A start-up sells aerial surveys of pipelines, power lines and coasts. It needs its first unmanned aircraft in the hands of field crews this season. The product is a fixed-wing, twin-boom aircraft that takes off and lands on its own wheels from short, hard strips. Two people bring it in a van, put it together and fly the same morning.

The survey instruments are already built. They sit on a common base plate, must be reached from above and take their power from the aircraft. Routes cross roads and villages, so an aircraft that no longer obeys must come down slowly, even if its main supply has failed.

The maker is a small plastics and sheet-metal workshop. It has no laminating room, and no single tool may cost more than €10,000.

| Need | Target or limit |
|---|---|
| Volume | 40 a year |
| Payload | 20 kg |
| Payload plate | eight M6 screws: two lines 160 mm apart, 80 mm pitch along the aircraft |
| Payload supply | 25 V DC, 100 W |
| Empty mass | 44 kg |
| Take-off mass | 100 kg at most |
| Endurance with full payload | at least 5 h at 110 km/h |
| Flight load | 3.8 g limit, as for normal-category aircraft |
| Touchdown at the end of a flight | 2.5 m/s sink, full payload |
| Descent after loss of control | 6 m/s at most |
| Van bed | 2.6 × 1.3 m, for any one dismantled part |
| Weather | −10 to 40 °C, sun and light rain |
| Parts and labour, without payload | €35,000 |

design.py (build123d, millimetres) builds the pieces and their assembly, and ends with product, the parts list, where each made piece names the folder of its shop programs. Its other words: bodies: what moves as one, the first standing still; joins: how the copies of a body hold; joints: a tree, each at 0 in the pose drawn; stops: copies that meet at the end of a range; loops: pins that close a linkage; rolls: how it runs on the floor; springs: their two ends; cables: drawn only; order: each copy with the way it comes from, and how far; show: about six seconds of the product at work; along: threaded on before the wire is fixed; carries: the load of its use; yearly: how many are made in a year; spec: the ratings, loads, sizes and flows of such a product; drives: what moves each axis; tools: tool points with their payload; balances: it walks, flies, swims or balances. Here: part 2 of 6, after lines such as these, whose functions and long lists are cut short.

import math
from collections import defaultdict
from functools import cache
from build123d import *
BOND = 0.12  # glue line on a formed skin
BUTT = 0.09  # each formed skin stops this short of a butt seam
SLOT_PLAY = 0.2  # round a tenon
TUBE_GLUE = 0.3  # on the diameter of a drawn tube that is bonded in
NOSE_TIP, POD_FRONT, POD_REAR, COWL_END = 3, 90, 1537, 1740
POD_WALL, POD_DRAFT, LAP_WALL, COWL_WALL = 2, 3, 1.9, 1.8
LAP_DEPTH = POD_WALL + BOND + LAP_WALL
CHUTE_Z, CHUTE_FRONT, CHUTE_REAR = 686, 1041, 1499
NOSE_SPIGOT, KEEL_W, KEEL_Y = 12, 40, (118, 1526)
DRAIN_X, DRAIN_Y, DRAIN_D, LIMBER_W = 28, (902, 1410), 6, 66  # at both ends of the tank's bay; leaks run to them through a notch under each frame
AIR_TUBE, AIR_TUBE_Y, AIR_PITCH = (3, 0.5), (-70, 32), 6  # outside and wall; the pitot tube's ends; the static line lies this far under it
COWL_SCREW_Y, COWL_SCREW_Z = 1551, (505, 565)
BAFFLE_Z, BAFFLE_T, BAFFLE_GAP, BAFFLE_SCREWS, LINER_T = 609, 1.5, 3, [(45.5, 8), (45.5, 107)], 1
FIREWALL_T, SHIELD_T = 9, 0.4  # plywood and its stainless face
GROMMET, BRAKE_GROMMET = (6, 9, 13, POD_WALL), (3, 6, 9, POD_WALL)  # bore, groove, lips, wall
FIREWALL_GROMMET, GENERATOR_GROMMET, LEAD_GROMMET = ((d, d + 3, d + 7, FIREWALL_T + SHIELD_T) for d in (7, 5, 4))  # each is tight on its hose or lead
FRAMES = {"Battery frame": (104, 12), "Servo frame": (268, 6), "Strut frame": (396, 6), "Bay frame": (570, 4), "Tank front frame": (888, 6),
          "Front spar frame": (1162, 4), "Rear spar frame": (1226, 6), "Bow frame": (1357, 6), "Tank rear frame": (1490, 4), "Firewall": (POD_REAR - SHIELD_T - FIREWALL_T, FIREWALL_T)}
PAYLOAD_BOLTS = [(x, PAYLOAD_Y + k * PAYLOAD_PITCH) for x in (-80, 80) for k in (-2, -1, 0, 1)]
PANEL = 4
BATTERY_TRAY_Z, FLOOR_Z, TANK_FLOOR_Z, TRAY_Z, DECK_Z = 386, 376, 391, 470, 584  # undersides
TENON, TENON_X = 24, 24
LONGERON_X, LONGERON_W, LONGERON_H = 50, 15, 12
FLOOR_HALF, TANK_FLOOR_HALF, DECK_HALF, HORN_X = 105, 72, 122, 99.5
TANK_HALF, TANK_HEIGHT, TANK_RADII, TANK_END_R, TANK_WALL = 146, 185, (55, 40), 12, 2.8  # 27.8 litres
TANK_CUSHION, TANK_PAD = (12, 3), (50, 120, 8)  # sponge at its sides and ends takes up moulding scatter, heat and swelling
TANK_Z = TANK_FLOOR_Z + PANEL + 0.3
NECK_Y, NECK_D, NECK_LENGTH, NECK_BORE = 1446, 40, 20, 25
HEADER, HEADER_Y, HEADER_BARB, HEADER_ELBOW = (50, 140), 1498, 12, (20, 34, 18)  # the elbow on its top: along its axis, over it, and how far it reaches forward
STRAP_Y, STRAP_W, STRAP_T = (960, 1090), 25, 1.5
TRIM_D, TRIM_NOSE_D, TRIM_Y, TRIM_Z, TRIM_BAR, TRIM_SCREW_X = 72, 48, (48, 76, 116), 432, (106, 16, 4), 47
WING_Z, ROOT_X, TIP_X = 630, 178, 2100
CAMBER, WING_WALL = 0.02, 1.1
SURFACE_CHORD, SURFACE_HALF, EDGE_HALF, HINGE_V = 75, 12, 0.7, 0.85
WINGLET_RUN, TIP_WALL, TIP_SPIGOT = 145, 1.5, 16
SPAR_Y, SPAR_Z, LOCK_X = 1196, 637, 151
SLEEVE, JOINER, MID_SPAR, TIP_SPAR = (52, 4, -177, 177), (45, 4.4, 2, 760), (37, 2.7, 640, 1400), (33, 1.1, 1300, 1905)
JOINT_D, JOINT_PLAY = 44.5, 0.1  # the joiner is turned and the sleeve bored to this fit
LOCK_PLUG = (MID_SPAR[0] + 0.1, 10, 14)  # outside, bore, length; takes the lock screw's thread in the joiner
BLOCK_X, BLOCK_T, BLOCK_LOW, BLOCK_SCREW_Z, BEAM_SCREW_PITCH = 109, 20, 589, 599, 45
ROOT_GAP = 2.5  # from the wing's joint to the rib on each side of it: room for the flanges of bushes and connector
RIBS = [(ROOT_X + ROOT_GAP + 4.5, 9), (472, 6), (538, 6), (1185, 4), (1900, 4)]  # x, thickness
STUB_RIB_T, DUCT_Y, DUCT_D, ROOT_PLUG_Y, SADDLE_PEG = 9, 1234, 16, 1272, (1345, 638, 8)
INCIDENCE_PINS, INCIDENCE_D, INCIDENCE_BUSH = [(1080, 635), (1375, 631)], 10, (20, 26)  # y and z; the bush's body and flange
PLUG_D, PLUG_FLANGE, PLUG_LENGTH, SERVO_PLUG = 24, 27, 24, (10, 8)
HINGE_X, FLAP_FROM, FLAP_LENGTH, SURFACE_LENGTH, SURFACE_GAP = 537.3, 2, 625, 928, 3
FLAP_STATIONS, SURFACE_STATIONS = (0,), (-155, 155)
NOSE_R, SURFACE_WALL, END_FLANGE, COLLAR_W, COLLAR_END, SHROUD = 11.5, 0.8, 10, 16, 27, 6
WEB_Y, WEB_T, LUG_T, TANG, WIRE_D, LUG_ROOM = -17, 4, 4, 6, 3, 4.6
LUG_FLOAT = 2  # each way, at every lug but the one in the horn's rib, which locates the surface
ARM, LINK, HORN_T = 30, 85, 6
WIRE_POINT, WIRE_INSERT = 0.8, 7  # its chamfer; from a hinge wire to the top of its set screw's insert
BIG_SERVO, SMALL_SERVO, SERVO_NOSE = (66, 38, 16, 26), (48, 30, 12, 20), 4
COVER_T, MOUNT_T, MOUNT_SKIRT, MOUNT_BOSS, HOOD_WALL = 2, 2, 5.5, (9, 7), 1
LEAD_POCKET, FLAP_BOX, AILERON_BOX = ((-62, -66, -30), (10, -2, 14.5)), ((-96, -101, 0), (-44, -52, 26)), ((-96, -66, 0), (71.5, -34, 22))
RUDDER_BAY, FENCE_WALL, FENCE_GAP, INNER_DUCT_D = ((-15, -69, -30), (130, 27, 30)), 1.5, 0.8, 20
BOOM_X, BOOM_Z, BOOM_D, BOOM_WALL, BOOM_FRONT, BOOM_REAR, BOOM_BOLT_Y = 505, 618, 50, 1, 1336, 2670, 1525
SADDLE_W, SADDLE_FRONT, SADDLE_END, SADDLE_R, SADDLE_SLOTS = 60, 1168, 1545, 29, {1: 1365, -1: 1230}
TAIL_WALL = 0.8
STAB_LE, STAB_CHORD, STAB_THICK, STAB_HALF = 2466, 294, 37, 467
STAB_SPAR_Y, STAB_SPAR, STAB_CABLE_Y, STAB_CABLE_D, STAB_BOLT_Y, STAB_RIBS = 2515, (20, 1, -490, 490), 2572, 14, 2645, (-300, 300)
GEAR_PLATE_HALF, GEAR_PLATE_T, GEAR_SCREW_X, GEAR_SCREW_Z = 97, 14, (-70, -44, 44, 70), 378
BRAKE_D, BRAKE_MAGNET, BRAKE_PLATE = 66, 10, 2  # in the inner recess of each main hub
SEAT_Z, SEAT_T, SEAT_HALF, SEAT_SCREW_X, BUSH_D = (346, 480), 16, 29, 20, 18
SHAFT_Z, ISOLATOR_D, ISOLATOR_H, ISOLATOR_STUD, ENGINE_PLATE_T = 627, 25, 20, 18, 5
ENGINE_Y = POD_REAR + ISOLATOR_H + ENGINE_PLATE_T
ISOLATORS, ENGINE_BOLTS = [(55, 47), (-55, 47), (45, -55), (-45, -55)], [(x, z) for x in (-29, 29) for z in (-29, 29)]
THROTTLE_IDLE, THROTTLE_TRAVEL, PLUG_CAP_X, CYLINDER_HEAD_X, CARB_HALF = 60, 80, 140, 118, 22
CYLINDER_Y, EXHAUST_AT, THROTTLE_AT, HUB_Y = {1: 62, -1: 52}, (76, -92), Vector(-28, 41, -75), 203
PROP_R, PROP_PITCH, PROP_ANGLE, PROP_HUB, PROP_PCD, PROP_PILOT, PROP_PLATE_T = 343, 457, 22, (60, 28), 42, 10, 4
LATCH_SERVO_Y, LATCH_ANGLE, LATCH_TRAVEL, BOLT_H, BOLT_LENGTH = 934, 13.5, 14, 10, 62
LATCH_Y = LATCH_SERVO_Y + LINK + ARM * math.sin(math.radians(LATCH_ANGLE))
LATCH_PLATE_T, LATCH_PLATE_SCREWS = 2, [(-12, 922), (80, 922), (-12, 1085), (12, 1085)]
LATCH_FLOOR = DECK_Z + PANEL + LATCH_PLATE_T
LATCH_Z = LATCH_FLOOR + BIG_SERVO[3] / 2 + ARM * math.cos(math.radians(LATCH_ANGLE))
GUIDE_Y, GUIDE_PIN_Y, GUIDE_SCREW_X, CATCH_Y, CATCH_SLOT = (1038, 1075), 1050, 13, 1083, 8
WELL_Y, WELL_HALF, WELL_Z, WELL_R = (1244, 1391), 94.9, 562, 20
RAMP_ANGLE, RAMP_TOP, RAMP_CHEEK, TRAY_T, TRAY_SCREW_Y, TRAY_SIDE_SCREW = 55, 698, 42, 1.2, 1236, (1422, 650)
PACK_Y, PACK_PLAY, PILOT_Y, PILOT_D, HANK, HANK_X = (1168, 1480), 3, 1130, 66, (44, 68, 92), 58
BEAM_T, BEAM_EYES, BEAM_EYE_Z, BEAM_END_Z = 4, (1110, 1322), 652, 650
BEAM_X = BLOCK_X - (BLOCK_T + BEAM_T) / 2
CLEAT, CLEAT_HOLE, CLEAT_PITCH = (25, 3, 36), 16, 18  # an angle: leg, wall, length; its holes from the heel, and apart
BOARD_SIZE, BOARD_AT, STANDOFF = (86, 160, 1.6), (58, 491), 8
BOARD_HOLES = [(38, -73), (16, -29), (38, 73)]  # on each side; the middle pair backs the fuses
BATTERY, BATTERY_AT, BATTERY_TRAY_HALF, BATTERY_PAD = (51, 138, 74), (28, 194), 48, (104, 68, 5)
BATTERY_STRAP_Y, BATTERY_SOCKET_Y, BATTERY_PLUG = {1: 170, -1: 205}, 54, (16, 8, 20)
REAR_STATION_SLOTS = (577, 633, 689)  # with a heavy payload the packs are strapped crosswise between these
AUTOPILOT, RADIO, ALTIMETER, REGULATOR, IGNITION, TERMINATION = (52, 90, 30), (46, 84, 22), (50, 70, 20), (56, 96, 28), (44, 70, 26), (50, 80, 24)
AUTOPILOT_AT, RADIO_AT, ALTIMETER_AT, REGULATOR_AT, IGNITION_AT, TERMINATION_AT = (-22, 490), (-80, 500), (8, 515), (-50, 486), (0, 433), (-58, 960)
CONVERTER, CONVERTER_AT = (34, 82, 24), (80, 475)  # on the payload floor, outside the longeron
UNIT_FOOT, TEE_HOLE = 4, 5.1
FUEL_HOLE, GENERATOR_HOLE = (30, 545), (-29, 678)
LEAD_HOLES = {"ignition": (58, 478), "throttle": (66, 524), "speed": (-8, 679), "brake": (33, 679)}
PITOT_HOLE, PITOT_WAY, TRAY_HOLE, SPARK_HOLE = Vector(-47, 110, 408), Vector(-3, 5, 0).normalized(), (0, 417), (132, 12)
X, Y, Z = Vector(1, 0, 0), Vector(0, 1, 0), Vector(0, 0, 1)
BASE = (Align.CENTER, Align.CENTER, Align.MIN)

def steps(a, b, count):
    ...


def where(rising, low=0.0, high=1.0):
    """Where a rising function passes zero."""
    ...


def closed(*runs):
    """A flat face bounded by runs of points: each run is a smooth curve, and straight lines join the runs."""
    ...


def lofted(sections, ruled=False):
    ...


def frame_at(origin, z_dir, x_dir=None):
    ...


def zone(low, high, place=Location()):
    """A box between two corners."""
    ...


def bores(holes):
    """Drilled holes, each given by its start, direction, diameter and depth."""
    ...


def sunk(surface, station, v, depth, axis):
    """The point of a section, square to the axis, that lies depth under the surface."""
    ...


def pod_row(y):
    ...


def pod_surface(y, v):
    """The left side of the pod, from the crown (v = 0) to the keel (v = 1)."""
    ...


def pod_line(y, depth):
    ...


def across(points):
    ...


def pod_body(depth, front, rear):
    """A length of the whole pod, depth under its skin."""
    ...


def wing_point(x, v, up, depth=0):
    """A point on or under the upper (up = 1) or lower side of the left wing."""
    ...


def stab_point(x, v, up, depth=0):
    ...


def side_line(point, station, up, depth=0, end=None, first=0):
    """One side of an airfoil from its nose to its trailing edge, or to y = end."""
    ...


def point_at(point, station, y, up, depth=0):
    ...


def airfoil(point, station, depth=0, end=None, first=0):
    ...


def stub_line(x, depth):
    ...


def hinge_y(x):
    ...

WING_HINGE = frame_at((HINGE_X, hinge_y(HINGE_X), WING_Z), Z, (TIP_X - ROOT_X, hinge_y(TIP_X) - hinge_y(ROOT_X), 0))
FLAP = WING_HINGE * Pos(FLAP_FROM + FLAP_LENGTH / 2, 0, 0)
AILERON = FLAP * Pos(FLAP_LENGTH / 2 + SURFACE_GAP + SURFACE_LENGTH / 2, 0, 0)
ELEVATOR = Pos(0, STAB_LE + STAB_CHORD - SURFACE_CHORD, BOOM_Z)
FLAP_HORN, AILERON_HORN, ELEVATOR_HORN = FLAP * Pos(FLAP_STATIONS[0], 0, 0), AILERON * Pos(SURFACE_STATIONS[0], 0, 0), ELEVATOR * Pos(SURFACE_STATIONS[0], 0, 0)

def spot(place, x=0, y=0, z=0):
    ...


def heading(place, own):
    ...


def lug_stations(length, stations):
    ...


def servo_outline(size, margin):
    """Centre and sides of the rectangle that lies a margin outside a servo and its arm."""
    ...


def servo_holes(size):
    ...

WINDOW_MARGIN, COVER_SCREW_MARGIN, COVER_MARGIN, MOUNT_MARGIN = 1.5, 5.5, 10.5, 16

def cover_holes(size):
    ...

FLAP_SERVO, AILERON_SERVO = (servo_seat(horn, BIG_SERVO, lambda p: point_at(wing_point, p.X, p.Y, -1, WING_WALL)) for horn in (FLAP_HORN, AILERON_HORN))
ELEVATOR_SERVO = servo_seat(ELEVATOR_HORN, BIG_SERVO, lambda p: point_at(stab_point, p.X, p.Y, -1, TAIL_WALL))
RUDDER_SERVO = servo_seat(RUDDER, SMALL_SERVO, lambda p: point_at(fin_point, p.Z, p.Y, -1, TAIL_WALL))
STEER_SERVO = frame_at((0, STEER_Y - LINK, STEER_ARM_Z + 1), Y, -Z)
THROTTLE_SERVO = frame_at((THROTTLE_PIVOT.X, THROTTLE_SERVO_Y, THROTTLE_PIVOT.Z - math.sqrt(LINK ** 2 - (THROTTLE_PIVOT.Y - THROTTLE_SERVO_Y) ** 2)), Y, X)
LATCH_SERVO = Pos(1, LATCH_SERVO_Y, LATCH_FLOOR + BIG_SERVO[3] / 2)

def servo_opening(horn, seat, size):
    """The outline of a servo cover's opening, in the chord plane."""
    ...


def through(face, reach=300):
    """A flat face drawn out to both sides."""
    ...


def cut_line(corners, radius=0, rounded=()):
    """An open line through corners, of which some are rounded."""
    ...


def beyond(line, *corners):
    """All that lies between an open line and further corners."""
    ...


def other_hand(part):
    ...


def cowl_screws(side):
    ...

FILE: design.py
@cache
def make_baffle(side):
    """Screwed to the crankcase, it closes the cowl round one cylinder. y runs from the engine's mounting face."""
    front, rear, middle = POD_REAR + BAFFLE_GAP - ENGINE_Y, COWL_END - COWL_WALL - BAFFLE_GAP - ENGINE_Y, CYLINDER_Y[side]
    wall = lambda y: sunk(pod_surface, y, where(lambda v: BAFFLE_Z - pod_surface(y, v).Z), COWL_WALL + BAFFLE_GAP, Y).X
    inner = [(36.5, rear), (36.5, 135), (20, 135), (41, 104), (41, middle + 38.5), (CYLINDER_HEAD_X + BAFFLE_GAP, middle + 38.5), (CYLINDER_HEAD_X + BAFFLE_GAP, middle - 38.5),
             (41, middle - 38.5), (41, 3), (65, 3), (65, -9), (BRAKE_D / 2 - 2, -9), (BRAKE_D / 2 - 2, front)]
    with BuildSketch() as outline:
        add(closed(*[[Vector(*corner)] for corner in inner[::-1]], [Vector(wall(ENGINE_Y + y), y) for y in steps(rear, front, 9)]))
        fillet([v for v in outline.vertices() if abs(v.X - CYLINDER_HEAD_X - BAFFLE_GAP) < 1e-3], 3)
    return flat(BAFFLE_T, outline.sketch, holes(3.4, *BAFFLE_SCREWS), holes(GROMMET[1], SPARK_HOLE))


COWL_TENON = (140, 12, 40)  # x, width, height


@cache
def make_left_cowl_bracket():
    x, w, h = COWL_TENON
    middle = sum(COWL_SCREW_Z) / 2
    with BuildPart() as bracket:
        add(zone((x + 10, POD_REAR, COWL_SCREW_Z[0] - 9), (200, POD_REAR + 23, COWL_SCREW_Z[1] + 9)))
        add(pod_body(COWL_WALL + BOND, POD_REAR - 10, POD_REAR + 40), mode=Mode.INTERSECT)
        add(zone((0, POD_REAR + 6, COWL_SCREW_Z[0] + 7), (200, POD_REAR + 24, COWL_SCREW_Z[1] - 7)), mode=Mode.SUBTRACT)
        add(zone((x - w / 2, POD_REAR, middle - h / 2 - 4), (x + 11, POD_REAR + 8, middle + h / 2 + 4)))
        add(zone((x - w / 2, FRAMES["Firewall"][0], middle - h / 2), (x + w / 2, POD_REAR, middle + h / 2)))
        add(bores([(p, -out, 5, 11) for p, out in cowl_screws(1)]), mode=Mode.SUBTRACT)
    return bracket.part


def make_right_cowl_bracket():
    return other_hand(make_left_cowl_bracket())


# ---------------------------------------------------------------- Frames and floors: flat pieces, with their middle plane at z = 0

def front_of(frame):
    return FRAMES[frame][0]


def back_of(frame):
    return sum(FRAMES[frame])


def frame_outline(frame, top=None):
    """What fits inside the shells and over the keel strip at both faces of a frame, up to a height."""
    mid = pod_row(front_of(frame))[2]

    def inside(depth):
        a, b = (pod_line(y, depth) for y in (front_of(frame), back_of(frame)))
        line = [Vector(min(p.X, q.X), min(p.Z, q.Z, key=lambda z: abs(z - mid))) for p, q in zip(a, b)]
        return closed(across(line), line[::-1])

    with BuildSketch() as outline:
        add(inside(POD_WALL + BOND))
        if front_of(frame) < KEEL_Y[1]:
            notch = LIMBER_W if front_of(frame) > DRAIN_Y[0] else KEEL_W + 1
            add(Pos(0, mid - 200) * Face.make_rect(notch, 400) - inside(LAP_DEPTH + BOND), mode=Mode.SUBTRACT)
        if top:
            with Locations((0, top)):
                Rectangle(400, 400, align=(Align.CENTER, Align.MIN), mode=Mode.SUBTRACT)
    return outline.sketch


def mortises(*levels, longerons=False, height=PANEL + 0.3):
    with BuildSketch() as slots:
        for z in levels:
            with Locations(*[(side * TENON_X, z - SLOT_PLAY / 2) for side in (1, -1)]):
                Rectangle(TENON + SLOT_PLAY, height, align=(Align.CENTER, Align.MIN))
        if longerons:
            with Locations(*[(side * LONGERON_X, FLOOR_Z - LONGERON_H / 2) for side in (1, -1)]):
                Rectangle(LONGERON_W + SLOT_PLAY, LONGERON_H + SLOT_PLAY)
    return slots.sketch


def window(low, high, width, radius, x=0):
    with BuildSketch() as hole:
        with Locations((x, (low + high) / 2)):
            RectangleRounded(width, high - low, radius)
    return hole.sketch


def holes(d, *centres):
    with BuildSketch() as pattern:
        with Locations(*centres):
            Circle(d / 2)
    return pattern.sketch


def flat(thickness, outline, *cutouts):
    with BuildPart() as plate:
        with BuildSketch():
            add(outline)
            for cutout in cutouts:
                add(cutout, mode=Mode.SUBTRACT)
        extrude(amount=thickness / 2, both=True)
    return plate.part


def frame_plate(frame, top, *cutouts):
    return flat(FRAMES[frame][1], frame_outline(frame, top), *cutouts)


def servo_screws(seat, size, side):
    """Where a servo's screws enter one of its flat faces."""
    return [spot(seat, x, y, side * size[3] / 2) for x, y in servo_holes(size)]


def unit_holes(size, centre=(0, 0)):
    return [(centre[0] + i * (size[0] / 2 - 6), centre[1] + j * (size[1] / 2 - 6)) for i in (-1, 1) for j in (-1, 1)]


def crosswise(size):
    return size[1], size[0]


def board_holes(centre=(0, 0)):
    return [(centre[0] + side * x, centre[1] + y) for side in (-1, 1) for x, y in BOARD_HOLES]


def tank_section(grow=0):
    with BuildSketch() as section:
        with Locations((0, TANK_Z + TANK_HEIGHT / 2)):
            Rectangle(2 * (TANK_HALF + grow), TANK_HEIGHT + 2 * grow)
        for corners, radius in zip(section.vertices().group_by(Axis.Y), TANK_RADII):
            fillet([v for v in section.vertices() if any((Vector(v) - Vector(c)).length < 1e-3 for c in corners)], radius + grow)
    return section.sketch


def tank_way():
    """The opening of a frame that cradles the tank and its floor, and is open under the deck."""
    with BuildSketch() as opening:
        add(tank_section(TANK_CUSHION[1]))
        with Locations((0, TANK_FLOOR_Z + 5)):
            Rectangle(2 * TANK_FLOOR_HALF + 1, 10)
        with Locations((0, DECK_Z + 30)):
            Rectangle(2 * HORN_X, 100)
    return opening.sketch


def make_battery_frame():
    """Its rim follows the steep taper of the nose. It seats the trim weight, and its two bosses stop the packs."""
    front, back = front_of("Battery frame"), back_of("Battery frame")
    with BuildPart() as former:
        add(pod_body(POD_WALL + BOND, front - 10, back + 10))
        add(zone((-100, front, 300), (100, back, 600)), mode=Mode.INTERSECT)
        with BuildSketch(Plane.XZ.offset(-back)):
            add(mortises(BATTERY_TRAY_Z))
            add(holes(TRIM_D + 0.5, (0, TRIM_Z)))
            add(holes(5, (TRIM_SCREW_X, TRIM_Z), (-TRIM_SCREW_X, TRIM_Z)))
        extrude(amount=back - front, mode=Mode.SUBTRACT)
        add(bores([(PITOT_HOLE - PITOT_WAY * 14 - Z * drop, PITOT_WAY, 5, 28) for drop in (0, AIR_PITCH)]), mode=Mode.SUBTRACT)
        add(bores([((side * 41, back, TRIM_Z + 19), Y, 14, BATTERY_AT[1] - BATTERY[1] / 2 - back) for side in (1, -1)]))
    return former.part


TRIM_PROFILE = [(TRIM_NOSE_D - 2, 0), (TRIM_NOSE_D + 1, 1), (TRIM_D, TRIM_Y[1] - TRIM_Y[0]), (TRIM_D, TRIM_Y[2] - TRIM_Y[0] - 0.5), (TRIM_D - 1, TRIM_Y[2] - TRIM_Y[0])]
TRIM_HOLES = [(Vector(0, 0, TRIM_PROFILE[-1][1]), -Z, 6, 16)]  # M6


def make_trim_weight():
    """Flown in place of a payload, and taken out when one goes in."""
    with BuildPart() as weight:
        add(turned([(0, 0), *TRIM_PROFILE, (0, TRIM_PROFILE[-1][1])]))
        add(bores(TRIM_HOLES), mode=Mode.SUBTRACT)
    return weight.part


def make_trim_bar():
    length, width, thickness = TRIM_BAR
    return flat(thickness, window(-width / 2, width / 2, length, 5), holes(6.6, (0, 0)), holes(4.5, (TRIM_SCREW_X, 0), (-TRIM_SCREW_X, 0)))


def steering_screws():
    return [(p.X, p.Z) for p in servo_screws(STEER_SERVO, BIG_SERVO, -1)]


def make_battery_pad():
    """Stops the packs at the rear, clear of the steering servo's screws."""
    width, height, thickness = BATTERY_PAD
    low = BATTERY_TRAY_Z + PANEL + 1
    return flat(thickness, window(low, low + height, width, 4), holes(8, *steering_screws()))


def make_servo_frame():
    return frame_plate("Servo frame", 460, mortises(BATTERY_TRAY_Z, longerons=True), holes(3.4, *steering_screws()), holes(32, (72, 425), (-72, 425)))


def make_strut_frame():
    screws = [(side * SEAT_SCREW_X, z + SEAT_T / 2) for z in SEAT_Z for side in (1, -1)]
    return frame_plate("Strut frame", 498, mortises(FLOOR_Z, TRAY_Z, longerons=True), holes(6.6, *screws), holes(56, (76, 425), (-76, 425)))


def make_bay_frame():
    return frame_plate("Bay frame", 480, mortises(TRAY_Z), window(FLOOR_Z, TRAY_Z - 14, 2 * FLOOR_HALF + 22, 2), mortises(longerons=True))


def make_tank_front_frame():
    """A closed bulkhead, higher than the tank, between the petrol and the electrics."""
    return frame_plate("Tank front frame", DECK_Z + 10, mortises(FLOOR_Z, TANK_FLOOR_Z, DECK_Z, longerons=True))


def make_front_spar_frame():
    return frame_plate("Front spar frame", 625, tank_way(), mortises(longerons=True), holes(9, (BLOCK_X, BLOCK_SCREW_Z), (-BLOCK_X, BLOCK_SCREW_Z)))


def gear_screws():
    return holes(5.5, *[(x, GEAR_SCREW_Z) for x in GEAR_SCREW_X])


def make_rear_spar_frame():
    return frame_plate("Rear spar frame", 625, tank_way(), gear_screws(), holes(9, (BLOCK_X, BLOCK_SCREW_Z), (-BLOCK_X, BLOCK_SCREW_Z)))


def make_bow_frame():
    return frame_plate("Bow frame", DECK_Z, tank_way(), gear_screws())


def make_tank_rear_frame():
    strap_way = window(DECK_Z - 3, DECK_Z + 5, STRAP_W + 6, 1)
    return frame_plate("Tank rear frame", DECK_Z, mortises(TANK_FLOOR_Z), strap_way, *[window(420, 562, 108, 25, side * 81) for side in (1, -1)])


ISOLATOR_SPOTS = [(x, SHAFT_Z + z) for x, z in ISOLATORS]
THROTTLE_POSTS = [(p.X, p.Z) for p in (spot(THROTTLE_SERVO, *at) for at in cover_holes(SMALL_SERVO))]
CLEAT_Z = [BEAM_END_Z + k * CLEAT_PITCH / 2 for k in (1, -1)]
CLEAT_BOLTS = [(side * (BEAM_X - BEAM_T / 2 - CLEAT_HOLE), z) for side in (1, -1) for z in CLEAT_Z]


def firewall_holes(ignition):
    """In plywood and shield alike. A bolt, a tenon or a tight grommet fills each, so that the engine's bay is shut off from the petrol."""
    x, w, h = COWL_TENON
    middle = sum(COWL_SCREW_Z) / 2
    return [holes(6.6, *ISOLATOR_SPOTS), holes(5.5, *CLEAT_BOLTS), holes(3.4, *THROTTLE_POSTS), holes(ignition, *unit_holes(crosswise(IGNITION), IGNITION_AT)),
            holes(FIREWALL_GROMMET[1], FUEL_HOLE), holes(GENERATOR_GROMMET[1], GENERATOR_HOLE), holes(LEAD_GROMMET[1], *LEAD_HOLES.values()),
            *[window(middle - h / 2 - 0.2, middle + h / 2 + 0.2, w + 0.4, 0.3, side * x) for side in (1, -1)]]


def make_firewall():
    """The shield closes its lightening holes."""
    lightening = [window(452, 506, 66, 24, 108), window(436, 506, 82, 30, -94), window(598, 660, 66, 24)]
    return frame_plate("Firewall", None, mortises(DECK_Z, height=6.5), *firewall_holes(TEE_HOLE), *lightening)


def make_heat_shield():
    """Covers the whole firewall toward the engine."""
    line = [Vector(p.X, p.Z) for p in pod_line(POD_REAR, POD_WALL + BOND)]
    return flat(SHIELD_T, closed(across(line), line[::-1]), *firewall_holes(3.4))


def panel_outline(front, rear, half, rear_half=None):
    """A floor between two frames, with two tenons into each."""
    rear_half = rear_half or half
    with BuildSketch() as outline:
        Polygon((-half, back_of(front)), (half, back_of(front)), (rear_half, front_of(rear)), (-rear_half, front_of(rear)), align=None)
        for frame in (front, rear):
            with Locations(*[(side * TENON_X, front_of(frame)) for side in (1, -1)]):
                Rectangle(TENON, FRAMES[frame][1], align=(Align.CENTER, Align.MIN))
    return outline.sketch


def strap_slots(*stations):
    """For straps that run fore and aft on the middle plane."""
    return [window(y - 2, y + 2, STRAP_W + 2, 0.2) for y in stations]


def make_battery_tray():
    slots = [window(y - STRAP_W / 2 - 1, y + STRAP_W / 2 + 1, 5, 0.2) for y in BATTERY_STRAP_Y.values()]
    return flat(PANEL, panel_outline("Battery frame", "Servo frame", BATTERY_TRAY_HALF - 2, BATTERY_TRAY_HALF), *slots)


def floor_unit_holes():
    return unit_holes(ALTIMETER, ALTIMETER_AT) + unit_holes(REGULATOR, REGULATOR_AT) + unit_holes(CONVERTER, CONVERTER_AT)


def make_payload_floor():
    """The payload is bolted from above into eight nut plates. The altimeter looks down through a window and the plastic belly."""
    x, y = ALTIMETER_AT
    return flat(PANEL, panel_outline("Strut frame", "Tank front frame", FLOOR_HALF - 8, FLOOR_HALF + 8), holes(6.6, *PAYLOAD_BOLTS), holes(TEE_HOLE, *floor_unit_holes()),
                window(y - 21, y + 21, 40, 6, x), *strap_slots(*REAR_STATION_SLOTS))


def make_avionics_tray():
    """A driver reaches the units on the floor through its plain holes."""
    nuts, (x, y) = unit_holes(AUTOPILOT, AUTOPILOT_AT) + unit_holes(RADIO, RADIO_AT), TRAY_HOLE
    return flat(PANEL, panel_outline("Strut frame", "Bay frame", 104, 112), holes(TEE_HOLE, *nuts), holes(3.4, *board_holes(BOARD_AT)), holes(7, *floor_unit_holes()),
                window(474, 548, 44, 15, BOARD_AT[0] + 3), window(y - 7, y + 7, 22, 6, x))


def make_tank_floor():
    windows = [window(front, rear, 84, 20) for front, rear in ((915, 1015), (1035, 1140), (1245, 1345), (1375, 1465))]
    return flat(PANEL, panel_outline("Tank front frame", "Tank rear frame", TANK_FLOOR_HALF), *windows)


def guide_screws():
    return [(side * GUIDE_SCREW_X, sum(GUIDE_Y) / 2 + 4) for side in (1, -1)]


def latch_screws():
    return [(p.X, p.Y) for p in servo_screws(LATCH_SERVO, BIG_SERVO, -1)] + guide_screws()


def make_latch_plate():
    """Carries the whole latch, and comes out with it."""
    front, rear = back_of("Tank front frame") + 1, LATCH_PLATE_SCREWS[-1][1] + 6
    with BuildSketch() as outline:
        Polygon((-19, front), (87, front), (87, LATCH_SERVO_Y + 16), (19, LATCH_SERVO_Y + 62), (19, rear), (-19, rear), align=None)
        fillet(outline.vertices(), 5)
    return flat(LATCH_PLATE_T, outline.sketch, holes(3.4, *LATCH_PLATE_SCREWS, *latch_screws()))


def make_deck():
    nuts = [*unit_holes(TERMINATION, TERMINATION_AT), *LATCH_PLATE_SCREWS, (0, TRAY_SCREW_Y)]
    horns = [window(front_of(f) - 0.1, back_of(f) + 0.1, 60, 0.2, side * (HORN_X + 29.8)) for f in ("Front spar frame", "Rear spar frame") for side in (1, -1)]
    return flat(PANEL, panel_outline("Tank front frame", "Firewall", DECK_HALF), holes(TEE_HOLE, *nuts), holes(7, *latch_screws()), *horns,
                window(1174, 1220, 150, 15), window(1000, 1084, 66, 15, 62), well_section(DECK_Z + PANEL, 0.4), holes(NECK_D + 6, (0, NECK_Y)), *[window(1497, 1547, 60, 8, side * 108) for side in (1, -1)],
                *strap_slots(HEADER_Y - HEADER[0] / 2 + 2, HEADER_Y + HEADER[0] / 2 - 2))


def make_longeron():
    with BuildPart() as longeron:
        Box(LONGERON_W, back_of("Front spar frame") - front_of("Servo frame"), LONGERON_H)
    return longeron.part


def ramp_y(z, grow=0):
    slope = math.radians(RAMP_ANGLE)
    return WELL_Y[1] + (z - WELL_Z) / math.tan(slope) + grow / math.sin(slope)


def well_section(z, grow=0, draft=0):
    """The parachute's well at a height, grown from the outside of its tray."""
    side = grow + (z - WELL_Z) * math.tan(math.radians(draft))
    return window(WELL_Y[0] - side, ramp_y(z, grow), 2 * (WELL_HALF + side), WELL_R + grow)


def well(top, grow=0):
    """Upright at its front and sides, and on the ramp's slope behind."""
    low = WELL_Z - grow
    span = lambda front, rear: window(front, rear, 2 * (WELL_HALF + grow), WELL_R + grow).face().moved(Pos(0, 0, low))
    with BuildPart() as body:
        add(Solid.extrude(span(WELL_Y[0] - grow, POD_REAR + 100), Z * (top - low)))
        add(Solid.extrude(span(WELL_Y[0] - 300, ramp_y(low, grow)), Vector(0, ramp_y(top) - ramp_y(low), top - low)), mode=Mode.INTERSECT)
    return body.part


def tank_dip(depth):
    """The well's room in the tank's roof, with draft and a round foot."""
    grow = TANK_CUSHION[1] + depth
    with BuildPart() as dip:
        for z in (WELL_Z - grow, TANK_TOP + 5):
            with BuildSketch(Plane.XY.offset(z)):
                add(well_section(z, grow, 5))
        loft(ruled=True)
        fillet(dip.edges().group_by(Axis.Z)[0], 5 + depth)
    return dip.part


def make_parachute_tray():
    """Keeps the bag off the tank, and leads it out aft and upward."""
    deck, cheek = DECK_Z + PANEL, lambda z: ramp_y(z) - RAMP_CHEEK
    with BuildPart() as tray:
        add(well(RAMP_TOP))
        with BuildSketch(Plane.YZ):
            Polygon((WELL_Y[0] - 1, deck + 2), (cheek(deck + 2), deck + 2), (cheek(RAMP_TOP + 1), RAMP_TOP + 1), (WELL_Y[0] - 1, RAMP_TOP + 1), align=None)
        extrude(amount=WELL_HALF + 1, both=True, mode=Mode.SUBTRACT)
        with BuildSketch(Plane.XY.offset(deck)):  # its lip lies on the deck
            add(window(TRAY_SCREW_Y - 6, WELL_Y[0] + 6, 100, 5))
            add(holes(3.4, (0, TRAY_SCREW_Y)), mode=Mode.SUBTRACT)
        extrude(amount=2)
        add(well(RAMP_TOP + 1, -TRAY_T), mode=Mode.SUBTRACT)
        add(pod_body(POD_WALL + PACK_PLAY + 1, PACK_Y[0], CHUTE_REAR), mode=Mode.INTERSECT)
        add(bores([((side * (WELL_HALF + 1), *TRAY_SIDE_SCREW), -X * side, 3.4, 4) for side in (1, -1)]), mode=Mode.SUBTRACT)
    return tray.part


TANK_TOP = TANK_Z + TANK_HEIGHT
TANK_HOLES = [(Vector(0, NECK_Y, TANK_TOP + NECK_LENGTH), -Z, NECK_BORE, 14)]


def tank_body(depth):
    """Its only opening is a neck on top, above the petrol. The parachute's well dips into its roof, and the air passes on both sides of it."""
    front, rear = back_of("Tank front frame") + TANK_PAD[2] + depth, front_of("Tank rear frame") - TANK_PAD[2] - depth
    with BuildPart() as body:
        with BuildSketch(Plane.XZ.offset(-rear)):
            add(tank_section(-depth))
        extrude(amount=rear - front)
        fillet(body.edges().group_by(Axis.Y)[0] + body.edges().group_by(Axis.Y)[-1], TANK_END_R - depth)
        add(tank_dip(depth), mode=Mode.SUBTRACT)
        fillet(body.faces().sort_by(Axis.Z)[-1].inner_wires()[0].edges(), 6 - depth)
        with BuildSketch(Plane.XY.offset(TANK_TOP - depth)):
            with Locations((0, NECK_Y)):
                Circle(NECK_D / 2 - depth)
        extrude(amount=NECK_LENGTH)
        root, tip = body.edges().filter_by(GeomType.CIRCLE).filter_by(lambda e: abs(e.radius - NECK_D / 2 + depth) < 1e-3 and e.is_closed).sort_by(Axis.Z)
        fillet(tip, 5 - depth)
        fillet(root, 3 + depth)
    return body.part


def make_fuel_tank():
    with BuildPart() as tank:
        add(tank_body(0))
        add(tank_body(TANK_WALL), mode=Mode.SUBTRACT)
        add(bores(TANK_HOLES), mode=Mode.SUBTRACT)
    return tank.part


def make_latch_bolt():
    with BuildPart() as bolt:
        with BuildSketch():
            Polygon((-6, -BOLT_H / 2), (BOLT_LENGTH - 3, -BOLT_H / 2), (BOLT_LENGTH, 2 - BOLT_H / 2), (BOLT_LENGTH, BOLT_H / 2 - 2), (BOLT_LENGTH - 3, BOLT_H / 2), (-6, BOLT_H / 2), align=None)
            with Locations((GUIDE_PIN_Y - LATCH_Y + LATCH_TRAVEL / 2, 0)):
                SlotCenterToCenter(LATCH_TRAVEL - 0.1, 3.2, mode=Mode.SUBTRACT)  # its ends are the stops
            Circle(1.5, mode=Mode.SUBTRACT)  # M3
        extrude(amount=LUG_T / 2, both=True)
    return bolt.part


def make_latch_guide():
    low, middle, length = LATCH_FLOOR, sum(GUIDE_Y) / 2, GUIDE_Y[1] - GUIDE_Y[0]
    with BuildPart() as guide:
        with Locations((0, middle, low)):
            Box(2 * GUIDE_SCREW_X + 10, length, 8, align=BASE)
            Box(16, length, LATCH_Z + 9 - low, align=BASE)
        with Locations((0, middle, LATCH_Z)):
            Box(LUG_T + 0.6, length, BOLT_H + 0.6, mode=Mode.SUBTRACT)
        add(bores([((-10, GUIDE_PIN_Y, LATCH_Z), X, 3.1, 20), *[((x, y, low), Z, 4, 8) for x, y in guide_screws()]]), mode=Mode.SUBTRACT)
    return guide.part


BEAM_SCREWS = [(i * BEAM_SCREW_PITCH / 2, j * BEAM_SCREW_PITCH / 2) for i, j in ((-1, -1), (1, -1), (1, 1), (-1, 1))]


def make_bridle_beam():
    """Screwed to a wing block and bolted to the firewall, it bears parachute and engine. Its eyes lie ahead of and behind every centre of gravity, so that the aircraft hangs level."""
    at = lambda y, z: (y - SPAR_Y, z - SPAR_Z)
    (front, rear), end = (at(y, BEAM_EYE_Z) for y in BEAM_EYES), front_of("Firewall")
    corners, heel = [(centre, 11) for centre in BEAM_SCREWS], [(at(end - 4.5, BEAM_END_Z + k * (CLEAT[2] / 2 - 4)), 4) for k in (-1, 1)]
    return flat(BEAM_T, hull((front, 14), *corners[:2], *heel, *corners[2:]), holes(SLEEVE[0] + TUBE_GLUE, (0, 0)), holes(10, front, rear),
                holes(5.5, *BEAM_SCREWS, *[at(end - CLEAT_HOLE, z) for z in CLEAT_Z]), holes(3, at(*TRAY_SIDE_SCREW)),  # M3
                *[holes(d, centre) for d, centre in ((24, (-54, 7)), (40, (55, 1)), (34, (98, 2)), (32, (156, 5)), (28, (196, 7)), (24, (252, 9)), (20, (286, 11)))])


CLEAT_HOLES = [(across_leg * CLEAT_HOLE - way + Z * k * CLEAT_PITCH / 2, way, 5.5, CLEAT[1] + 4) for across_leg, way in ((X, Y), (Y, X)) for k in (1, -1)]


def make_beam_cleat():
    """Its heel is the z axis."""
    leg, wall, length = CLEAT
    with BuildPart() as cleat:
        with BuildSketch():
            Polygon((0, 0), (leg, 0), (leg, wall), (wall, wall), (wall, leg), (0, leg), align=None)
        extrude(amount=length / 2, both=True)
        add(bores(CLEAT_HOLES), mode=Mode.SUBTRACT)
    return cleat.part


def make_power_board():
    with BuildSketch() as outline:
        RectangleRounded(*BOARD_SIZE[:2], 3)
    with BuildPart() as board:
        with BuildSketch():
            add(outline.sketch)
            add(holes(3.2, *board_holes()), mode=Mode.SUBTRACT)
        extrude(amount=BOARD_SIZE[2])
    return board.part


def make_engine_plate():
    with BuildSketch() as outline:
        Polygon((70, 59), (-70, 59), (-55, -66), (55, -66), align=None)
        fillet(outline.vertices(), 11)
    return flat(ENGINE_PLATE_T, outline.sketch, holes(6.6, *ISOLATORS, *ENGINE_BOLTS), holes(48, (0, 0)), window(-70, -42, 56, 10), window(42, 70, 70, 10))


PROP_PLATE = (PROP_HUB[0] - 4, PROP_PILOT, PROP_PLATE_T)


def make_propeller_plate():
    with BuildPart() as plate:
        add(make_spacer(PROP_PLATE))
        with PolarLocations(PROP_PCD / 2, 6):
            Hole(5.5 / 2)
    return plate.part


# ---------------------------------------------------------------- Wing

def skin_section(point, station, up, wall, plane_z):
    """The wall of one skin, which ends on the chord plane."""
    outer, inner = side_line(point, station, up), side_line(point, station, up, wall)
    last = point(station, where(lambda v: up * (plane_z - point(station, v, up, wall).Z), HINGE_V), up, wall)
    return closed(outer, [Vector(station, outer[-1].Y, plane_z)], [Vector(station, last.Y, plane_z), *inner[-2::-1]])

def wing_edge(up):
    """The rear edge of a wing skin: the trailing edge, round the boom saddle, and along the hinge line."""
    near, far = BOOM_X - SADDLE_W / 2 - 0.3, BOOM_X + SADDLE_W / 2 + 0.3
    corners = [(ROOT_X - 8, wing_point(ROOT_X - 8, 1, 1).Y - 0.5), (near, wing_point(near, 1, 1).Y - 0.5), (near, SADDLE_SLOTS[up]), (far, SADDLE_SLOTS[up]),
               (far, hinge_y(far) - SHROUD), (TIP_X + 8, hinge_y(TIP_X + 8) - SHROUD)]
    return cut_line([(x, y, WING_Z) for x, y in corners], 6, (2, 3))


def wing_openings():
    return [servo_opening(FLAP_HORN, FLAP_SERVO, BIG_SERVO), servo_opening(AILERON_HORN, AILERON_SERVO, BIG_SERVO)]


@cache
def make_left_wing_skin(up):
    with BuildPart() as skin:
        add(lofted([skin_section(wing_point, x, up, WING_WALL, WING_Z) for x in (ROOT_X + BUTT, TIP_X - BUTT)], True))
        add(zone((0, 0, WING_Z - BUTT), (2400, 2000, WING_Z + BUTT)), mode=Mode.SUBTRACT)
        add(beyond(wing_edge(up), (TIP_X + 8, 1700, WING_Z), (ROOT_X - 8, 1700, WING_Z)), mode=Mode.SUBTRACT)
        if up < 0:
            add([through(opening) for opening in wing_openings()], mode=Mode.SUBTRACT)
    return skin.part


def make_right_wing_skin(up):
    return other_hand(make_left_wing_skin(up))


RIB_PLANE = Plane(origin=(0, SPAR_Y, SPAR_Z), x_dir=Y, z_dir=X)


def laid_flat(face, plane):
    """A section as a sketch in the plane's own axes."""
    local = plane.to_local_coords(face)
    local = Pos(0, 0, -local.center().Z) * local
    return local if local.normal_at().Z > 0 else -local


def web_front(x):
    return hinge_y(x) + WEB_Y - WEB_T - 0.1


def root_holes():
    """In both ribs of the wing's joint; the bushes are bonded in with the wing rigged."""
    return [holes(PLUG_D + 0.2, (ROOT_PLUG_Y - SPAR_Y, 0)), holes(INCIDENCE_BUSH[0] + TUBE_GLUE, *[(y - SPAR_Y, z - SPAR_Z) for y, z in INCIDENCE_PINS])]


def rib_openings(number):
    """Lightening holes, through which the foam runs: diameter, y and z."""
    x = RIBS[number - 1][0]
    sides = lambda y: [point_at(wing_point, x, y, up).Z for up in (1, -1)]
    stations = {1: (1136, 1322), 2: (1146, 1100, 1274), 3: (1146, 1100, 1274), 4: (1146, 1274, 1318), 5: (1156, 1274)}[number]
    return [(min(36, math.floor(sides(y)[0] - sides(y)[1]) - 20), y, round(sum(sides(y)) / 2)) for y in stations]


@cache
def make_wing_rib(number):
    """Ribs 2 and 3 are pegged to the boom saddle, 4 and 5 are tenoned into the rear web."""
    x, thickness = RIBS[number - 1]
    outboard = x + thickness / 2
    end = web_front(outboard) - 4 * (number == 3) if x > BOOM_X else wing_point(x, 1, 1).Y - 26
    spar = next(tube[0] for tube in (JOINER, MID_SPAR, TIP_SPAR) if x < tube[3])
    cutouts = [holes(spar + TUBE_GLUE, (0, 0)), *[holes(d, (y - SPAR_Y, z - SPAR_Z)) for d, y, z in rib_openings(number)]]
    cutouts += root_holes() if number == 1 else [holes(DUCT_D + 0.2, (DUCT_Y - SPAR_Y, 0))]
    if number in (2, 3):
        cutouts.append(holes(SADDLE_PEG[2] + 0.2, (SADDLE_PEG[0] - SPAR_Y, SADDLE_PEG[1] - SPAR_Z)))
    with BuildSketch() as outline:
        add(laid_flat(airfoil(wing_point, outboard, WING_WALL + BOND, end), RIB_PLANE))
        if number > 3:
            with Locations((end - SPAR_Y, WING_Z - SPAR_Z)):
                Rectangle(2 * WEB_T, TANG)
    return flat(thickness, outline.sketch, *cutouts)


@cache
def make_stub_rib():
    line = stub_line(ROOT_X - ROOT_GAP, POD_WALL + BOND)[2:-2]
    return flat(STUB_RIB_T, laid_flat(closed(line), RIB_PLANE), holes(SLEEVE[0] + TUBE_GLUE, (0, 0)), *root_holes(), holes(34, (-62, 2)), holes(28, (128, -2)))


# From the flange's seat; it takes an incidence pin, and spreads its load in the plywood
BUSH_BORE, BUSH_FLANGE = INCIDENCE_D + 0.05, ROOT_GAP - 0.3
BUSH_PROFILE = [(INCIDENCE_BUSH[0] - 1, STUB_RIB_T), (INCIDENCE_BUSH[0], STUB_RIB_T - 0.5), (INCIDENCE_BUSH[0], 0), (INCIDENCE_BUSH[1], 0), (INCIDENCE_BUSH[1], -BUSH_FLANGE)]


def make_incidence_bush():
    return turned([(BUSH_BORE, STUB_RIB_T), *BUSH_PROFILE, (BUSH_BORE, -BUSH_FLANGE)])


def tube(size, drilled=()):
    """A tube along x."""
    outside, wall, start, end = size
    with BuildPart() as part:
        with BuildSketch(Plane.YZ.offset(start)):
            Circle(outside / 2)
            Circle(outside / 2 - wall, mode=Mode.SUBTRACT)
        extrude(amount=end - start)
        if drilled:
            add(bores(drilled), mode=Mode.SUBTRACT)
    return part.part


# The machined tubes lie about z, their lock holes toward +x
SLEEVE_HOLES = [(Vector(SLEEVE[0] / 2, 0, side * LOCK_X), -X, 6.2, 10) for side in (1, -1)]
JOINER_HOLES = [(Vector(JOINER[0] / 2, 0, LOCK_X), -X, 6.2, 10)]
LOCK_PLUG_HOLES = [(Vector(0, LOCK_PLUG[0] / 2, LOCK_PLUG[2] / 2), -Y, 6, (LOCK_PLUG[0] - LOCK_PLUG[1]) / 2 + 1.5)]  # M6


def counterbore(size, d, mouth, floor, lead_in=1):
    """From a tube's end inward: lead-in, bore and the shoulder that stops what goes in."""
    inward = math.copysign(lead_in, floor - mouth)
    return [(d + 2 * lead_in, mouth), (d, mouth + inward), (d, floor), (size[0] - 2 * size[1], floor)]


SLEEVE_BORE = counterbore(SLEEVE, JOINT_D + JOINT_PLAY, SLEEVE[3], 0)[:3]
JOINER_NOSE = [(JOINT_D - 3, JOINER[2]), (JOINT_D, JOINER[2] + 4), (JOINT_D, ROOT_X + 1), (JOINER[0], ROOT_X + 2)]
JOINER_BORES = [counterbore(JOINER, MID_SPAR[0] + TUBE_GLUE, *ends) for ends in ((JOINER[2], LOCK_X + LOCK_PLUG[2] / 2), (JOINER[3], MID_SPAR[2]))]
MID_SPAR_BORE = counterbore(MID_SPAR, TIP_SPAR[0] + TUBE_GLUE, MID_SPAR[3], TIP_SPAR[2])


def drilled(part, holes):
    with BuildPart() as piece:
        add(part)
        add(bores(holes), mode=Mode.SUBTRACT)
    return piece.part


def make_centre_sleeve():
    half = [(SLEEVE[0], SLEEVE[3]), *SLEEVE_BORE[:2]]
    return drilled(turned(half + [(d, -z) for d, z in half[::-1]]), SLEEVE_HOLES)


def make_joiner():
    return drilled(turned([*JOINER_NOSE, (JOINER[0], JOINER[3]), *JOINER_BORES[1], *JOINER_BORES[0][::-1]]), JOINER_HOLES)


def make_lock_plug():
    with BuildPart() as plug:
        add(make_spacer(LOCK_PLUG))
        add(bores(LOCK_PLUG_HOLES), mode=Mode.SUBTRACT)
    return plug.part


def make_middle_spar():
    outside, wall, start, end = MID_SPAR
    return turned([(outside - 2 * wall, start), (outside, start), (outside, end), *MID_SPAR_BORE])


def make_tip_spar():
    return tube(TIP_SPAR)


BLOCK_HALF = (front_of("Rear spar frame") - back_of("Front spar frame")) / 2
BLOCK_HOLES = [(Vector(side * BLOCK_HALF, BLOCK_SCREW_Z - SPAR_Z, 0), -X * side, 8, 22) for side in (1, -1)]  # M8
BLOCK_FACE_HOLES = [(Vector(*at, BLOCK_T / 2), -Z, 5, BLOCK_T) for at in BEAM_SCREWS]  # M5


def make_wing_block():
    with BuildPart() as block:
        with BuildSketch():
            add(window(BLOCK_LOW - SPAR_Z, BLOCK_HALF, 2 * BLOCK_HALF, 4))
            Circle((SLEEVE[0] + TUBE_GLUE) / 2, mode=Mode.SUBTRACT)
        extrude(amount=BLOCK_T / 2, both=True)
        add(bores(BLOCK_HOLES + BLOCK_FACE_HOLES), mode=Mode.SUBTRACT)
    return block.part


def web(ends, edge, lugs, ribs=(), tang=None):
    """A rear web: x along the hinge line, y toward its z. edge gives the skin's inner height at a station; a tang runs on past its end."""
    with BuildSketch() as outline:
        stations = steps(*ends, 9)
        add(closed([Vector(u, edge(u, -1)) for u in stations], [Vector(u, edge(u, 1)) for u in stations[::-1]]))
        if tang:
            add(window(-tang[0] / 2, tang[0] / 2, tang[1] - ends[1] + 6, 3, (tang[1] + ends[1] - 6) / 2))
        for u in lugs:
            spare = 4 * ((u > ends[1] - 6) - (u < ends[0] + 6))  # a slot near an end runs out
            with Locations((u + spare / 2, 0)):
                Rectangle(LUG_T + SLOT_PLAY + abs(spare), TANG + SLOT_PLAY, mode=Mode.SUBTRACT)
        for u in ribs:
            with Locations((u, 0)):
                Rectangle(PANEL + 3 * SLOT_PLAY, TANG + SLOT_PLAY, mode=Mode.SUBTRACT)
    return flat(WEB_T, outline.sketch)


WING_LUGS = [spot(WING_HINGE.inverse() * place, u).X for place, size in ((FLAP, (FLAP_LENGTH, FLAP_STATIONS)), (AILERON, (SURFACE_LENGTH, SURFACE_STATIONS))) for u in lug_stations(*size)]
AILERON_END = FLAP_FROM + FLAP_LENGTH + SURFACE_GAP + SURFACE_LENGTH
WING_WIRE, WING_WIRE_SCREW = (FLAP_FROM, AILERON_END + 82), AILERON_END + 18  # it is drawn out through the wing tip
ELEVATOR_WIRE = (-STAB_HALF - 11.6, STAB_HALF + 11.6)  # the fins keep it in


@cache
def make_wing_web():
    edge = lambda u, up: point_at(wing_point, (p := spot(WING_HINGE, u, WEB_Y)).X, p.Y, up, WING_WALL + BOND).Z - WING_Z
    ribs = [where(lambda u: spot(WING_HINGE, u, WEB_Y - WEB_T / 2).X - x, 0, AILERON_END) for x, _ in RIBS[3:]]
    return web((0, AILERON_END + 6), edge, WING_LUGS, ribs)


@cache
def make_hinge_lug():
    """The lugs are bonded into their web with the wire threaded through them."""
    with BuildPart() as lug:
        with BuildSketch():
            half = [(0, 3.5), (WEB_Y + 7, 3.5), (WEB_Y + 3, 6.5), (WEB_Y, 6.5), (WEB_Y, TANG / 2), (WEB_Y - WEB_T - 3, TANG / 2)]
            Polygon(*half, *[(x, -y) for x, y in half[::-1]], align=None)
            Circle(4.5)
            Circle(WIRE_D / 2 + 0.1, mode=Mode.SUBTRACT)
        extrude(amount=LUG_T / 2, both=True)
    return lug.part


def make_hinge_wire(ends):
    with BuildPart() as wire:
        with BuildSketch(Plane.YZ.offset(ends[0])):
            Circle(WIRE_D / 2)
        extrude(amount=ends[1] - ends[0])
        chamfer(wire.edges().filter_by(GeomType.CIRCLE), WIRE_POINT)
    return wire.part


def wire_way(hinge, end, screw):
    """The hole by which a hinge wire leaves a cap, and the hole for its set screw's insert."""
    along = (spot(hinge, end) - spot(hinge, screw)).normalized()
    return bores([(spot(hinge, screw) - along * 20, along, WIRE_D + 0.3, abs(end - screw) + 50), (spot(hinge, screw), spot(hinge, z=-1) - spot(hinge), 4, 20)])


def surface_section(radius, chord, edge=EDGE_HALF):
    """A round nose about the hinge and a wedge to the trailing edge."""
    angle = math.atan2(edge, chord) + math.acos(radius / math.hypot(chord, edge))
    x, y = radius * math.cos(angle), radius * math.sin(angle)
    with BuildSketch() as section:
        with BuildLine():
            ThreePointArc((x, y), (-radius, 0), (x, -y))
            Polyline((x, -y), (chord, -edge), (chord, edge), (x, y))
        make_face()
    return section.sketch


def surface_inside(depth, edge):
    """The section depth under a hinged surface's skin, as far aft as it is 2 x edge thick."""
    wedge = math.asin(NOSE_R / math.hypot(SURFACE_CHORD, EDGE_HALF)) - math.atan2(EDGE_HALF, SURFACE_CHORD)
    return surface_section(NOSE_R - depth, SURFACE_CHORD - (edge + depth / math.cos(wedge) - EDGE_HALF) / math.tan(wedge), edge)


def surface_slot(u):
    near, far = u - COLLAR_W / 2, u + COLLAR_W / 2
    return cut_line([(near, -NOSE_R - 4, 0), (near, COLLAR_END, 0), (far, COLLAR_END, 0), (far, -NOSE_R - 4, 0)], 3, (1, 2))


@cache
def make_surface_skin(length, stations):
    """The upper or the lower skin of a flap, an aileron or the elevator."""
    with BuildPart() as skin:
        with BuildSketch(Plane.YZ):
            add(surface_section(NOSE_R, SURFACE_CHORD))
            add(surface_inside(SURFACE_WALL, 0.01), mode=Mode.SUBTRACT)
            with Locations((0, BUTT)):
                Rectangle(300, 50, align=(Align.CENTER, Align.MIN), mode=Mode.INTERSECT)
        extrude(amount=length / 2 - END_FLANGE - 0.2, both=True)
        add([beyond(surface_slot(u)) for u in stations], mode=Mode.SUBTRACT)
    return skin.part


def lug_groove(x, spare=0):
    """Room for a hinge lug, with a funnel for the wire on each side."""
    half = LUG_ROOM / 2 + spare
    with BuildPart() as groove:
        with BuildSketch(Plane.YZ.offset(x)):
            Circle(5.2)
            Rectangle(14, 2 * NOSE_R + 1, align=(Align.MAX, Align.CENTER))
        extrude(amount=half, both=True)
        with Locations(*[frame_at((x + side * half, 0, 0), X * side) for side in (1, -1)]):
            Cone(WIRE_D / 2 + 1.2, WIRE_D / 2, 1.2, align=BASE)
    return groove.part


def horn_blade(root):
    with BuildPart() as horn:
        with BuildSketch(Plane.YZ):
            Polygon((5, -root + 2), (5, -root - 2), (-3.5, -ARM + 4), (4.5, -ARM - 3), (COLLAR_END - 3, -root + 3), (COLLAR_END - 3, -root + 4.5), align=None)
            with Locations((0, -ARM)):
                Circle(5.5)
                Circle(1.6, mode=Mode.SUBTRACT)
        extrude(amount=HORN_T / 2, both=True)
    return horn.part


@cache
def make_end_rib():
    """Closes a hinged surface at x = 0 and plugs into it toward -x."""
    with BuildPart() as rib:
        with BuildSketch(Plane.YZ):
            add(surface_section(NOSE_R, SURFACE_CHORD))
        extrude(amount=-END_FLANGE)
        with BuildSketch(Plane.YZ):
            add(surface_inside(SURFACE_WALL + 0.15, 1))
        extrude(amount=-END_FLANGE - 10)
        with BuildSketch(Plane.YZ.offset(-2)):
            Polygon((8, 6.5), (8, -6.5), (42, -1.5), (42, 1.5), align=None)
        extrude(amount=-30, mode=Mode.SUBTRACT)
        add(lug_groove(-LUG_ROOM / 2, LUG_FLOAT), mode=Mode.SUBTRACT)
        add(bores([((1, 0, 0), -X, WIRE_D + 0.3, 30)]), mode=Mode.SUBTRACT)
    return rib.part


@cache
def make_hinge_rib(spare=LUG_FLOAT):
    with BuildPart() as rib:
        with BuildSketch(Plane.YZ):
            add(surface_section(NOSE_R, SURFACE_CHORD))
        extrude(amount=COLLAR_W, both=True)
        with BuildSketch():
            with Locations((0, COLLAR_END - 0.3 - 25)):
                RectangleRounded(COLLAR_W - 0.6, 50, 3)
        extrude(amount=20, both=True, mode=Mode.INTERSECT)
        with BuildSketch(Plane.YZ):
            add(surface_inside(SURFACE_WALL + 0.15, 1))
        extrude(amount=COLLAR_W, both=True)
        with BuildSketch(Plane.YZ):
            Polygon((10, 5.5), (10, -5.5), (42, -1.5), (42, 1.5), align=None)
        extrude(amount=COLLAR_W, both=True, mode=Mode.SUBTRACT)
        add(lug_groove(0, spare), mode=Mode.SUBTRACT)
        add(bores([((20, 0, 0), -X, WIRE_D + 0.3, 40)]), mode=Mode.SUBTRACT)
    return rib.part


@cache
def make_horn_rib():
    with BuildPart() as rib:
        add(make_hinge_rib(0))
        add(horn_blade(NOSE_R - 0.5))
    return rib.part


@cache
def make_surface_foam(length, stations):
    """Poured round the waxed hinge wire, which leaves its own guide from rib to rib."""
    with BuildPart() as foam:
        with BuildSketch(Plane.YZ):
            add(surface_inside(SURFACE_WALL + BOND, 1))
            Circle(WIRE_D / 2 + 0.1, mode=Mode.SUBTRACT)
        extrude(amount=length / 2 - END_FLANGE - 10 - BOND, both=True)
        for u in stations:
            with BuildSketch(Plane.YZ.offset(u)):
                Rectangle(200, 40)
                Polygon((10.3, 5.2), (10.3, -5.2), (41.7, -1.3), (41.7, 1.3), align=None, mode=Mode.SUBTRACT)
            extrude(amount=COLLAR_W + BOND, both=True, mode=Mode.SUBTRACT)
    return foam.part


def grown_zone(corners, grow, place):
    return zone(Vector(corners[0]) - Vector(grow, grow, grow), Vector(corners[1]) + Vector(grow, grow, grow), place)


def servo_bay(seat, *boxes):
    """The room that a mount's hood keeps free of foam, as a function of how far it is grown."""
    (x, y), (w, h) = servo_outline(BIG_SERVO, WINDOW_MARGIN)
    (*_, low), (*_, high) = LEAD_POCKET
    return lambda grow: [grown_zone(corners, grow, seat) for corners in (((x - w / 2, y - h / 2, low), (x + w / 2, y + h / 2, high)), LEAD_POCKET, *boxes)]


FLAP_BAY, AILERON_BAY, ELEVATOR_BAY = servo_bay(FLAP_SERVO, FLAP_BOX), servo_bay(AILERON_SERVO, AILERON_BOX), servo_bay(ELEVATOR_SERVO)
# Each duct is left by a straight waxed rod, which is drawn out at the open end before tip, cap or plug goes on
WING_DUCT = (Vector(RIBS[2][0], DUCT_Y, SPAR_Z), X, DUCT_D, TIP_X)
STAB_DUCT = (Vector(-STAB_HALF, STAB_CABLE_Y, BOOM_Z), X, STAB_CABLE_D, spot(ELEVATOR_SERVO).X + STAB_HALF - 40)
INNER_DUCT = Vector(RIBS[0][0], ROOT_PLUG_Y, SPAR_Z), Vector(RIBS[1][0] - RIBS[1][1] / 2, DUCT_Y, SPAR_Z)


def spar_room(*tubes):
    return bores([((start - 0.1, SPAR_Y, SPAR_Z), X, outside + 2 * BOND, end - start + 0.2) for outside, _, start, end in tubes])


def rib_face(number, side):
    x, thickness = RIBS[number - 1]
    return x + side * (thickness / 2 + BOND)


@cache
def make_left_inner_wing_foam():
    """Poured with the skins held in their jig."""
    root, end = rib_face(1, 1), rib_face(2, -1)
    with BuildPart() as foam:
        add(lofted([airfoil(wing_point, x, WING_WALL + BOND, wing_point(x, 1, 1).Y - 26) for x in (root, end)], True))
        add(spar_room(JOINER), mode=Mode.SUBTRACT)
        mouth, run = INNER_DUCT[0], INNER_DUCT[1] - INNER_DUCT[0]
        add(bores([(mouth, run, INNER_DUCT_D, run.length + 5)]), mode=Mode.SUBTRACT)  # its rod leaves through the plug's hole in the root rib
        add(bores([(mouth, X, PLUG_D + 0.2, PLUG_LENGTH)]), mode=Mode.SUBTRACT)  # the plug's seat is then drilled through that hole
    return foam.part


@cache
def make_left_outer_wing_foam():
    root, end = rib_face(3, 1), TIP_X - TIP_SPIGOT - BOND
    with BuildPart() as foam:
        add(lofted([airfoil(wing_point, x, WING_WALL + BOND, web_front(x) - BOND) for x in (root, end)], True))
        for number in (4, 5):
            x, thickness = RIBS[number - 1]
            with BuildSketch(Plane.YZ.offset(x)):
                add(window(500, 800, 600, 1, SPAR_Y))
                for d, y, z in rib_openings(number):
                    add(holes(d - 2 * BOND, (y, z)), mode=Mode.SUBTRACT)
            extrude(amount=thickness / 2 + BOND, both=True, mode=Mode.SUBTRACT)
        add(spar_room(JOINER, MID_SPAR, TIP_SPAR), mode=Mode.SUBTRACT)
        add(bores([WING_DUCT]), mode=Mode.SUBTRACT)
        for seat, bay in ((FLAP_SERVO, FLAP_BAY), (AILERON_SERVO, AILERON_BAY)):
            add([mount_frame(seat, BIG_SERVO, BOND), *bay(HOOD_WALL + BOND)], mode=Mode.SUBTRACT)
        add([zone((u - 3, WEB_Y - WEB_T - 4, -4), (u + 3, WEB_Y, 4), WING_HINGE) for u in WING_LUGS], mode=Mode.SUBTRACT)
    return foam.part


def make_right_inner_wing_foam():
    return other_hand(make_left_inner_wing_foam())


def make_right_outer_wing_foam():
    return other_hand(make_left_outer_wing_foam())


def servo_rectangle(size, margin, radius):
    centre, sides = servo_outline(size, margin)
    return window(centre[1] - sides[1] / 2, centre[1] + sides[1] / 2, sides[0], radius, centre[0])


def mount_frame(seat, size, grow=0):
    """A plate round a servo, with a skirt down to the skin and four bosses."""
    boss, high = MOUNT_BOSS
    with BuildPart() as frame:
        extrude(servo_rectangle(size, MOUNT_MARGIN + grow, 10), amount=MOUNT_T + grow)
        extrude(servo_rectangle(size, MOUNT_MARGIN + grow, 10), amount=-MOUNT_SKIRT - grow)
        extrude(holes(boss + 2 * grow, *cover_holes(size)), amount=high + grow)
    return seat * Pos(0, 0, -size[3] / 2) * frame.part


def servo_mount(seat, size, hood, room, inside, *ducts):
    """It is bonded over the skin's opening and stays in the foam, which its hood keeps off servo and lead; the cover is screwed to its inserts"""
    floor = seat * Pos(0, 0, -size[3] / 2)
    with BuildPart() as mount:
        add(hood)
        add(room + bores(ducts), mode=Mode.SUBTRACT)
        add(mount_frame(seat, size))
        add(floor * Pos(0, 0, MOUNT_T / 2) * flat(MOUNT_T, servo_rectangle(size, WINDOW_MARGIN, 2)), mode=Mode.SUBTRACT)
        add(floor * Pos(0, 0, -MOUNT_SKIRT) * flat(2 * MOUNT_SKIRT, servo_rectangle(size, COVER_MARGIN + 0.8, 5)), mode=Mode.SUBTRACT)
        add(bores([(spot(floor, *at), heading(floor, Z), 4, MOUNT_BOSS[1] - 1) for at in cover_holes(size)]), mode=Mode.SUBTRACT)
        add(inside, mode=Mode.INTERSECT)
    return mount.part


@cache
def wing_inside():
    return lofted([airfoil(wing_point, x, WING_WALL + BOND, hinge_y(x)) for x in (ROOT_X, TIP_X)], True)


def make_left_flap_servo_mount():
    return servo_mount(FLAP_SERVO, BIG_SERVO, FLAP_BAY(HOOD_WALL), FLAP_BAY(0), wing_inside(), WING_DUCT)


def make_right_flap_servo_mount():
    return other_hand(make_left_flap_servo_mount())


def make_left_aileron_servo_mount():
    return servo_mount(AILERON_SERVO, BIG_SERVO, AILERON_BAY(HOOD_WALL), AILERON_BAY(0), wing_inside(), WING_DUCT)


def make_right_aileron_servo_mount():
    return other_hand(make_left_aileron_servo_mount())


def make_elevator_servo_mount():
    return servo_mount(ELEVATOR_SERVO, BIG_SERVO, ELEVATOR_BAY(HOOD_WALL), ELEVATOR_BAY(0), Solid.extrude(airfoil(stab_point, -STAB_HALF, TAIL_WALL + BOND, spot(ELEVATOR).Y), X * STAB_HALF), STAB_DUCT)


def rudder_bay(grow):
    return grown_zone(RUDDER_BAY, grow, RUDDER_SERVO)
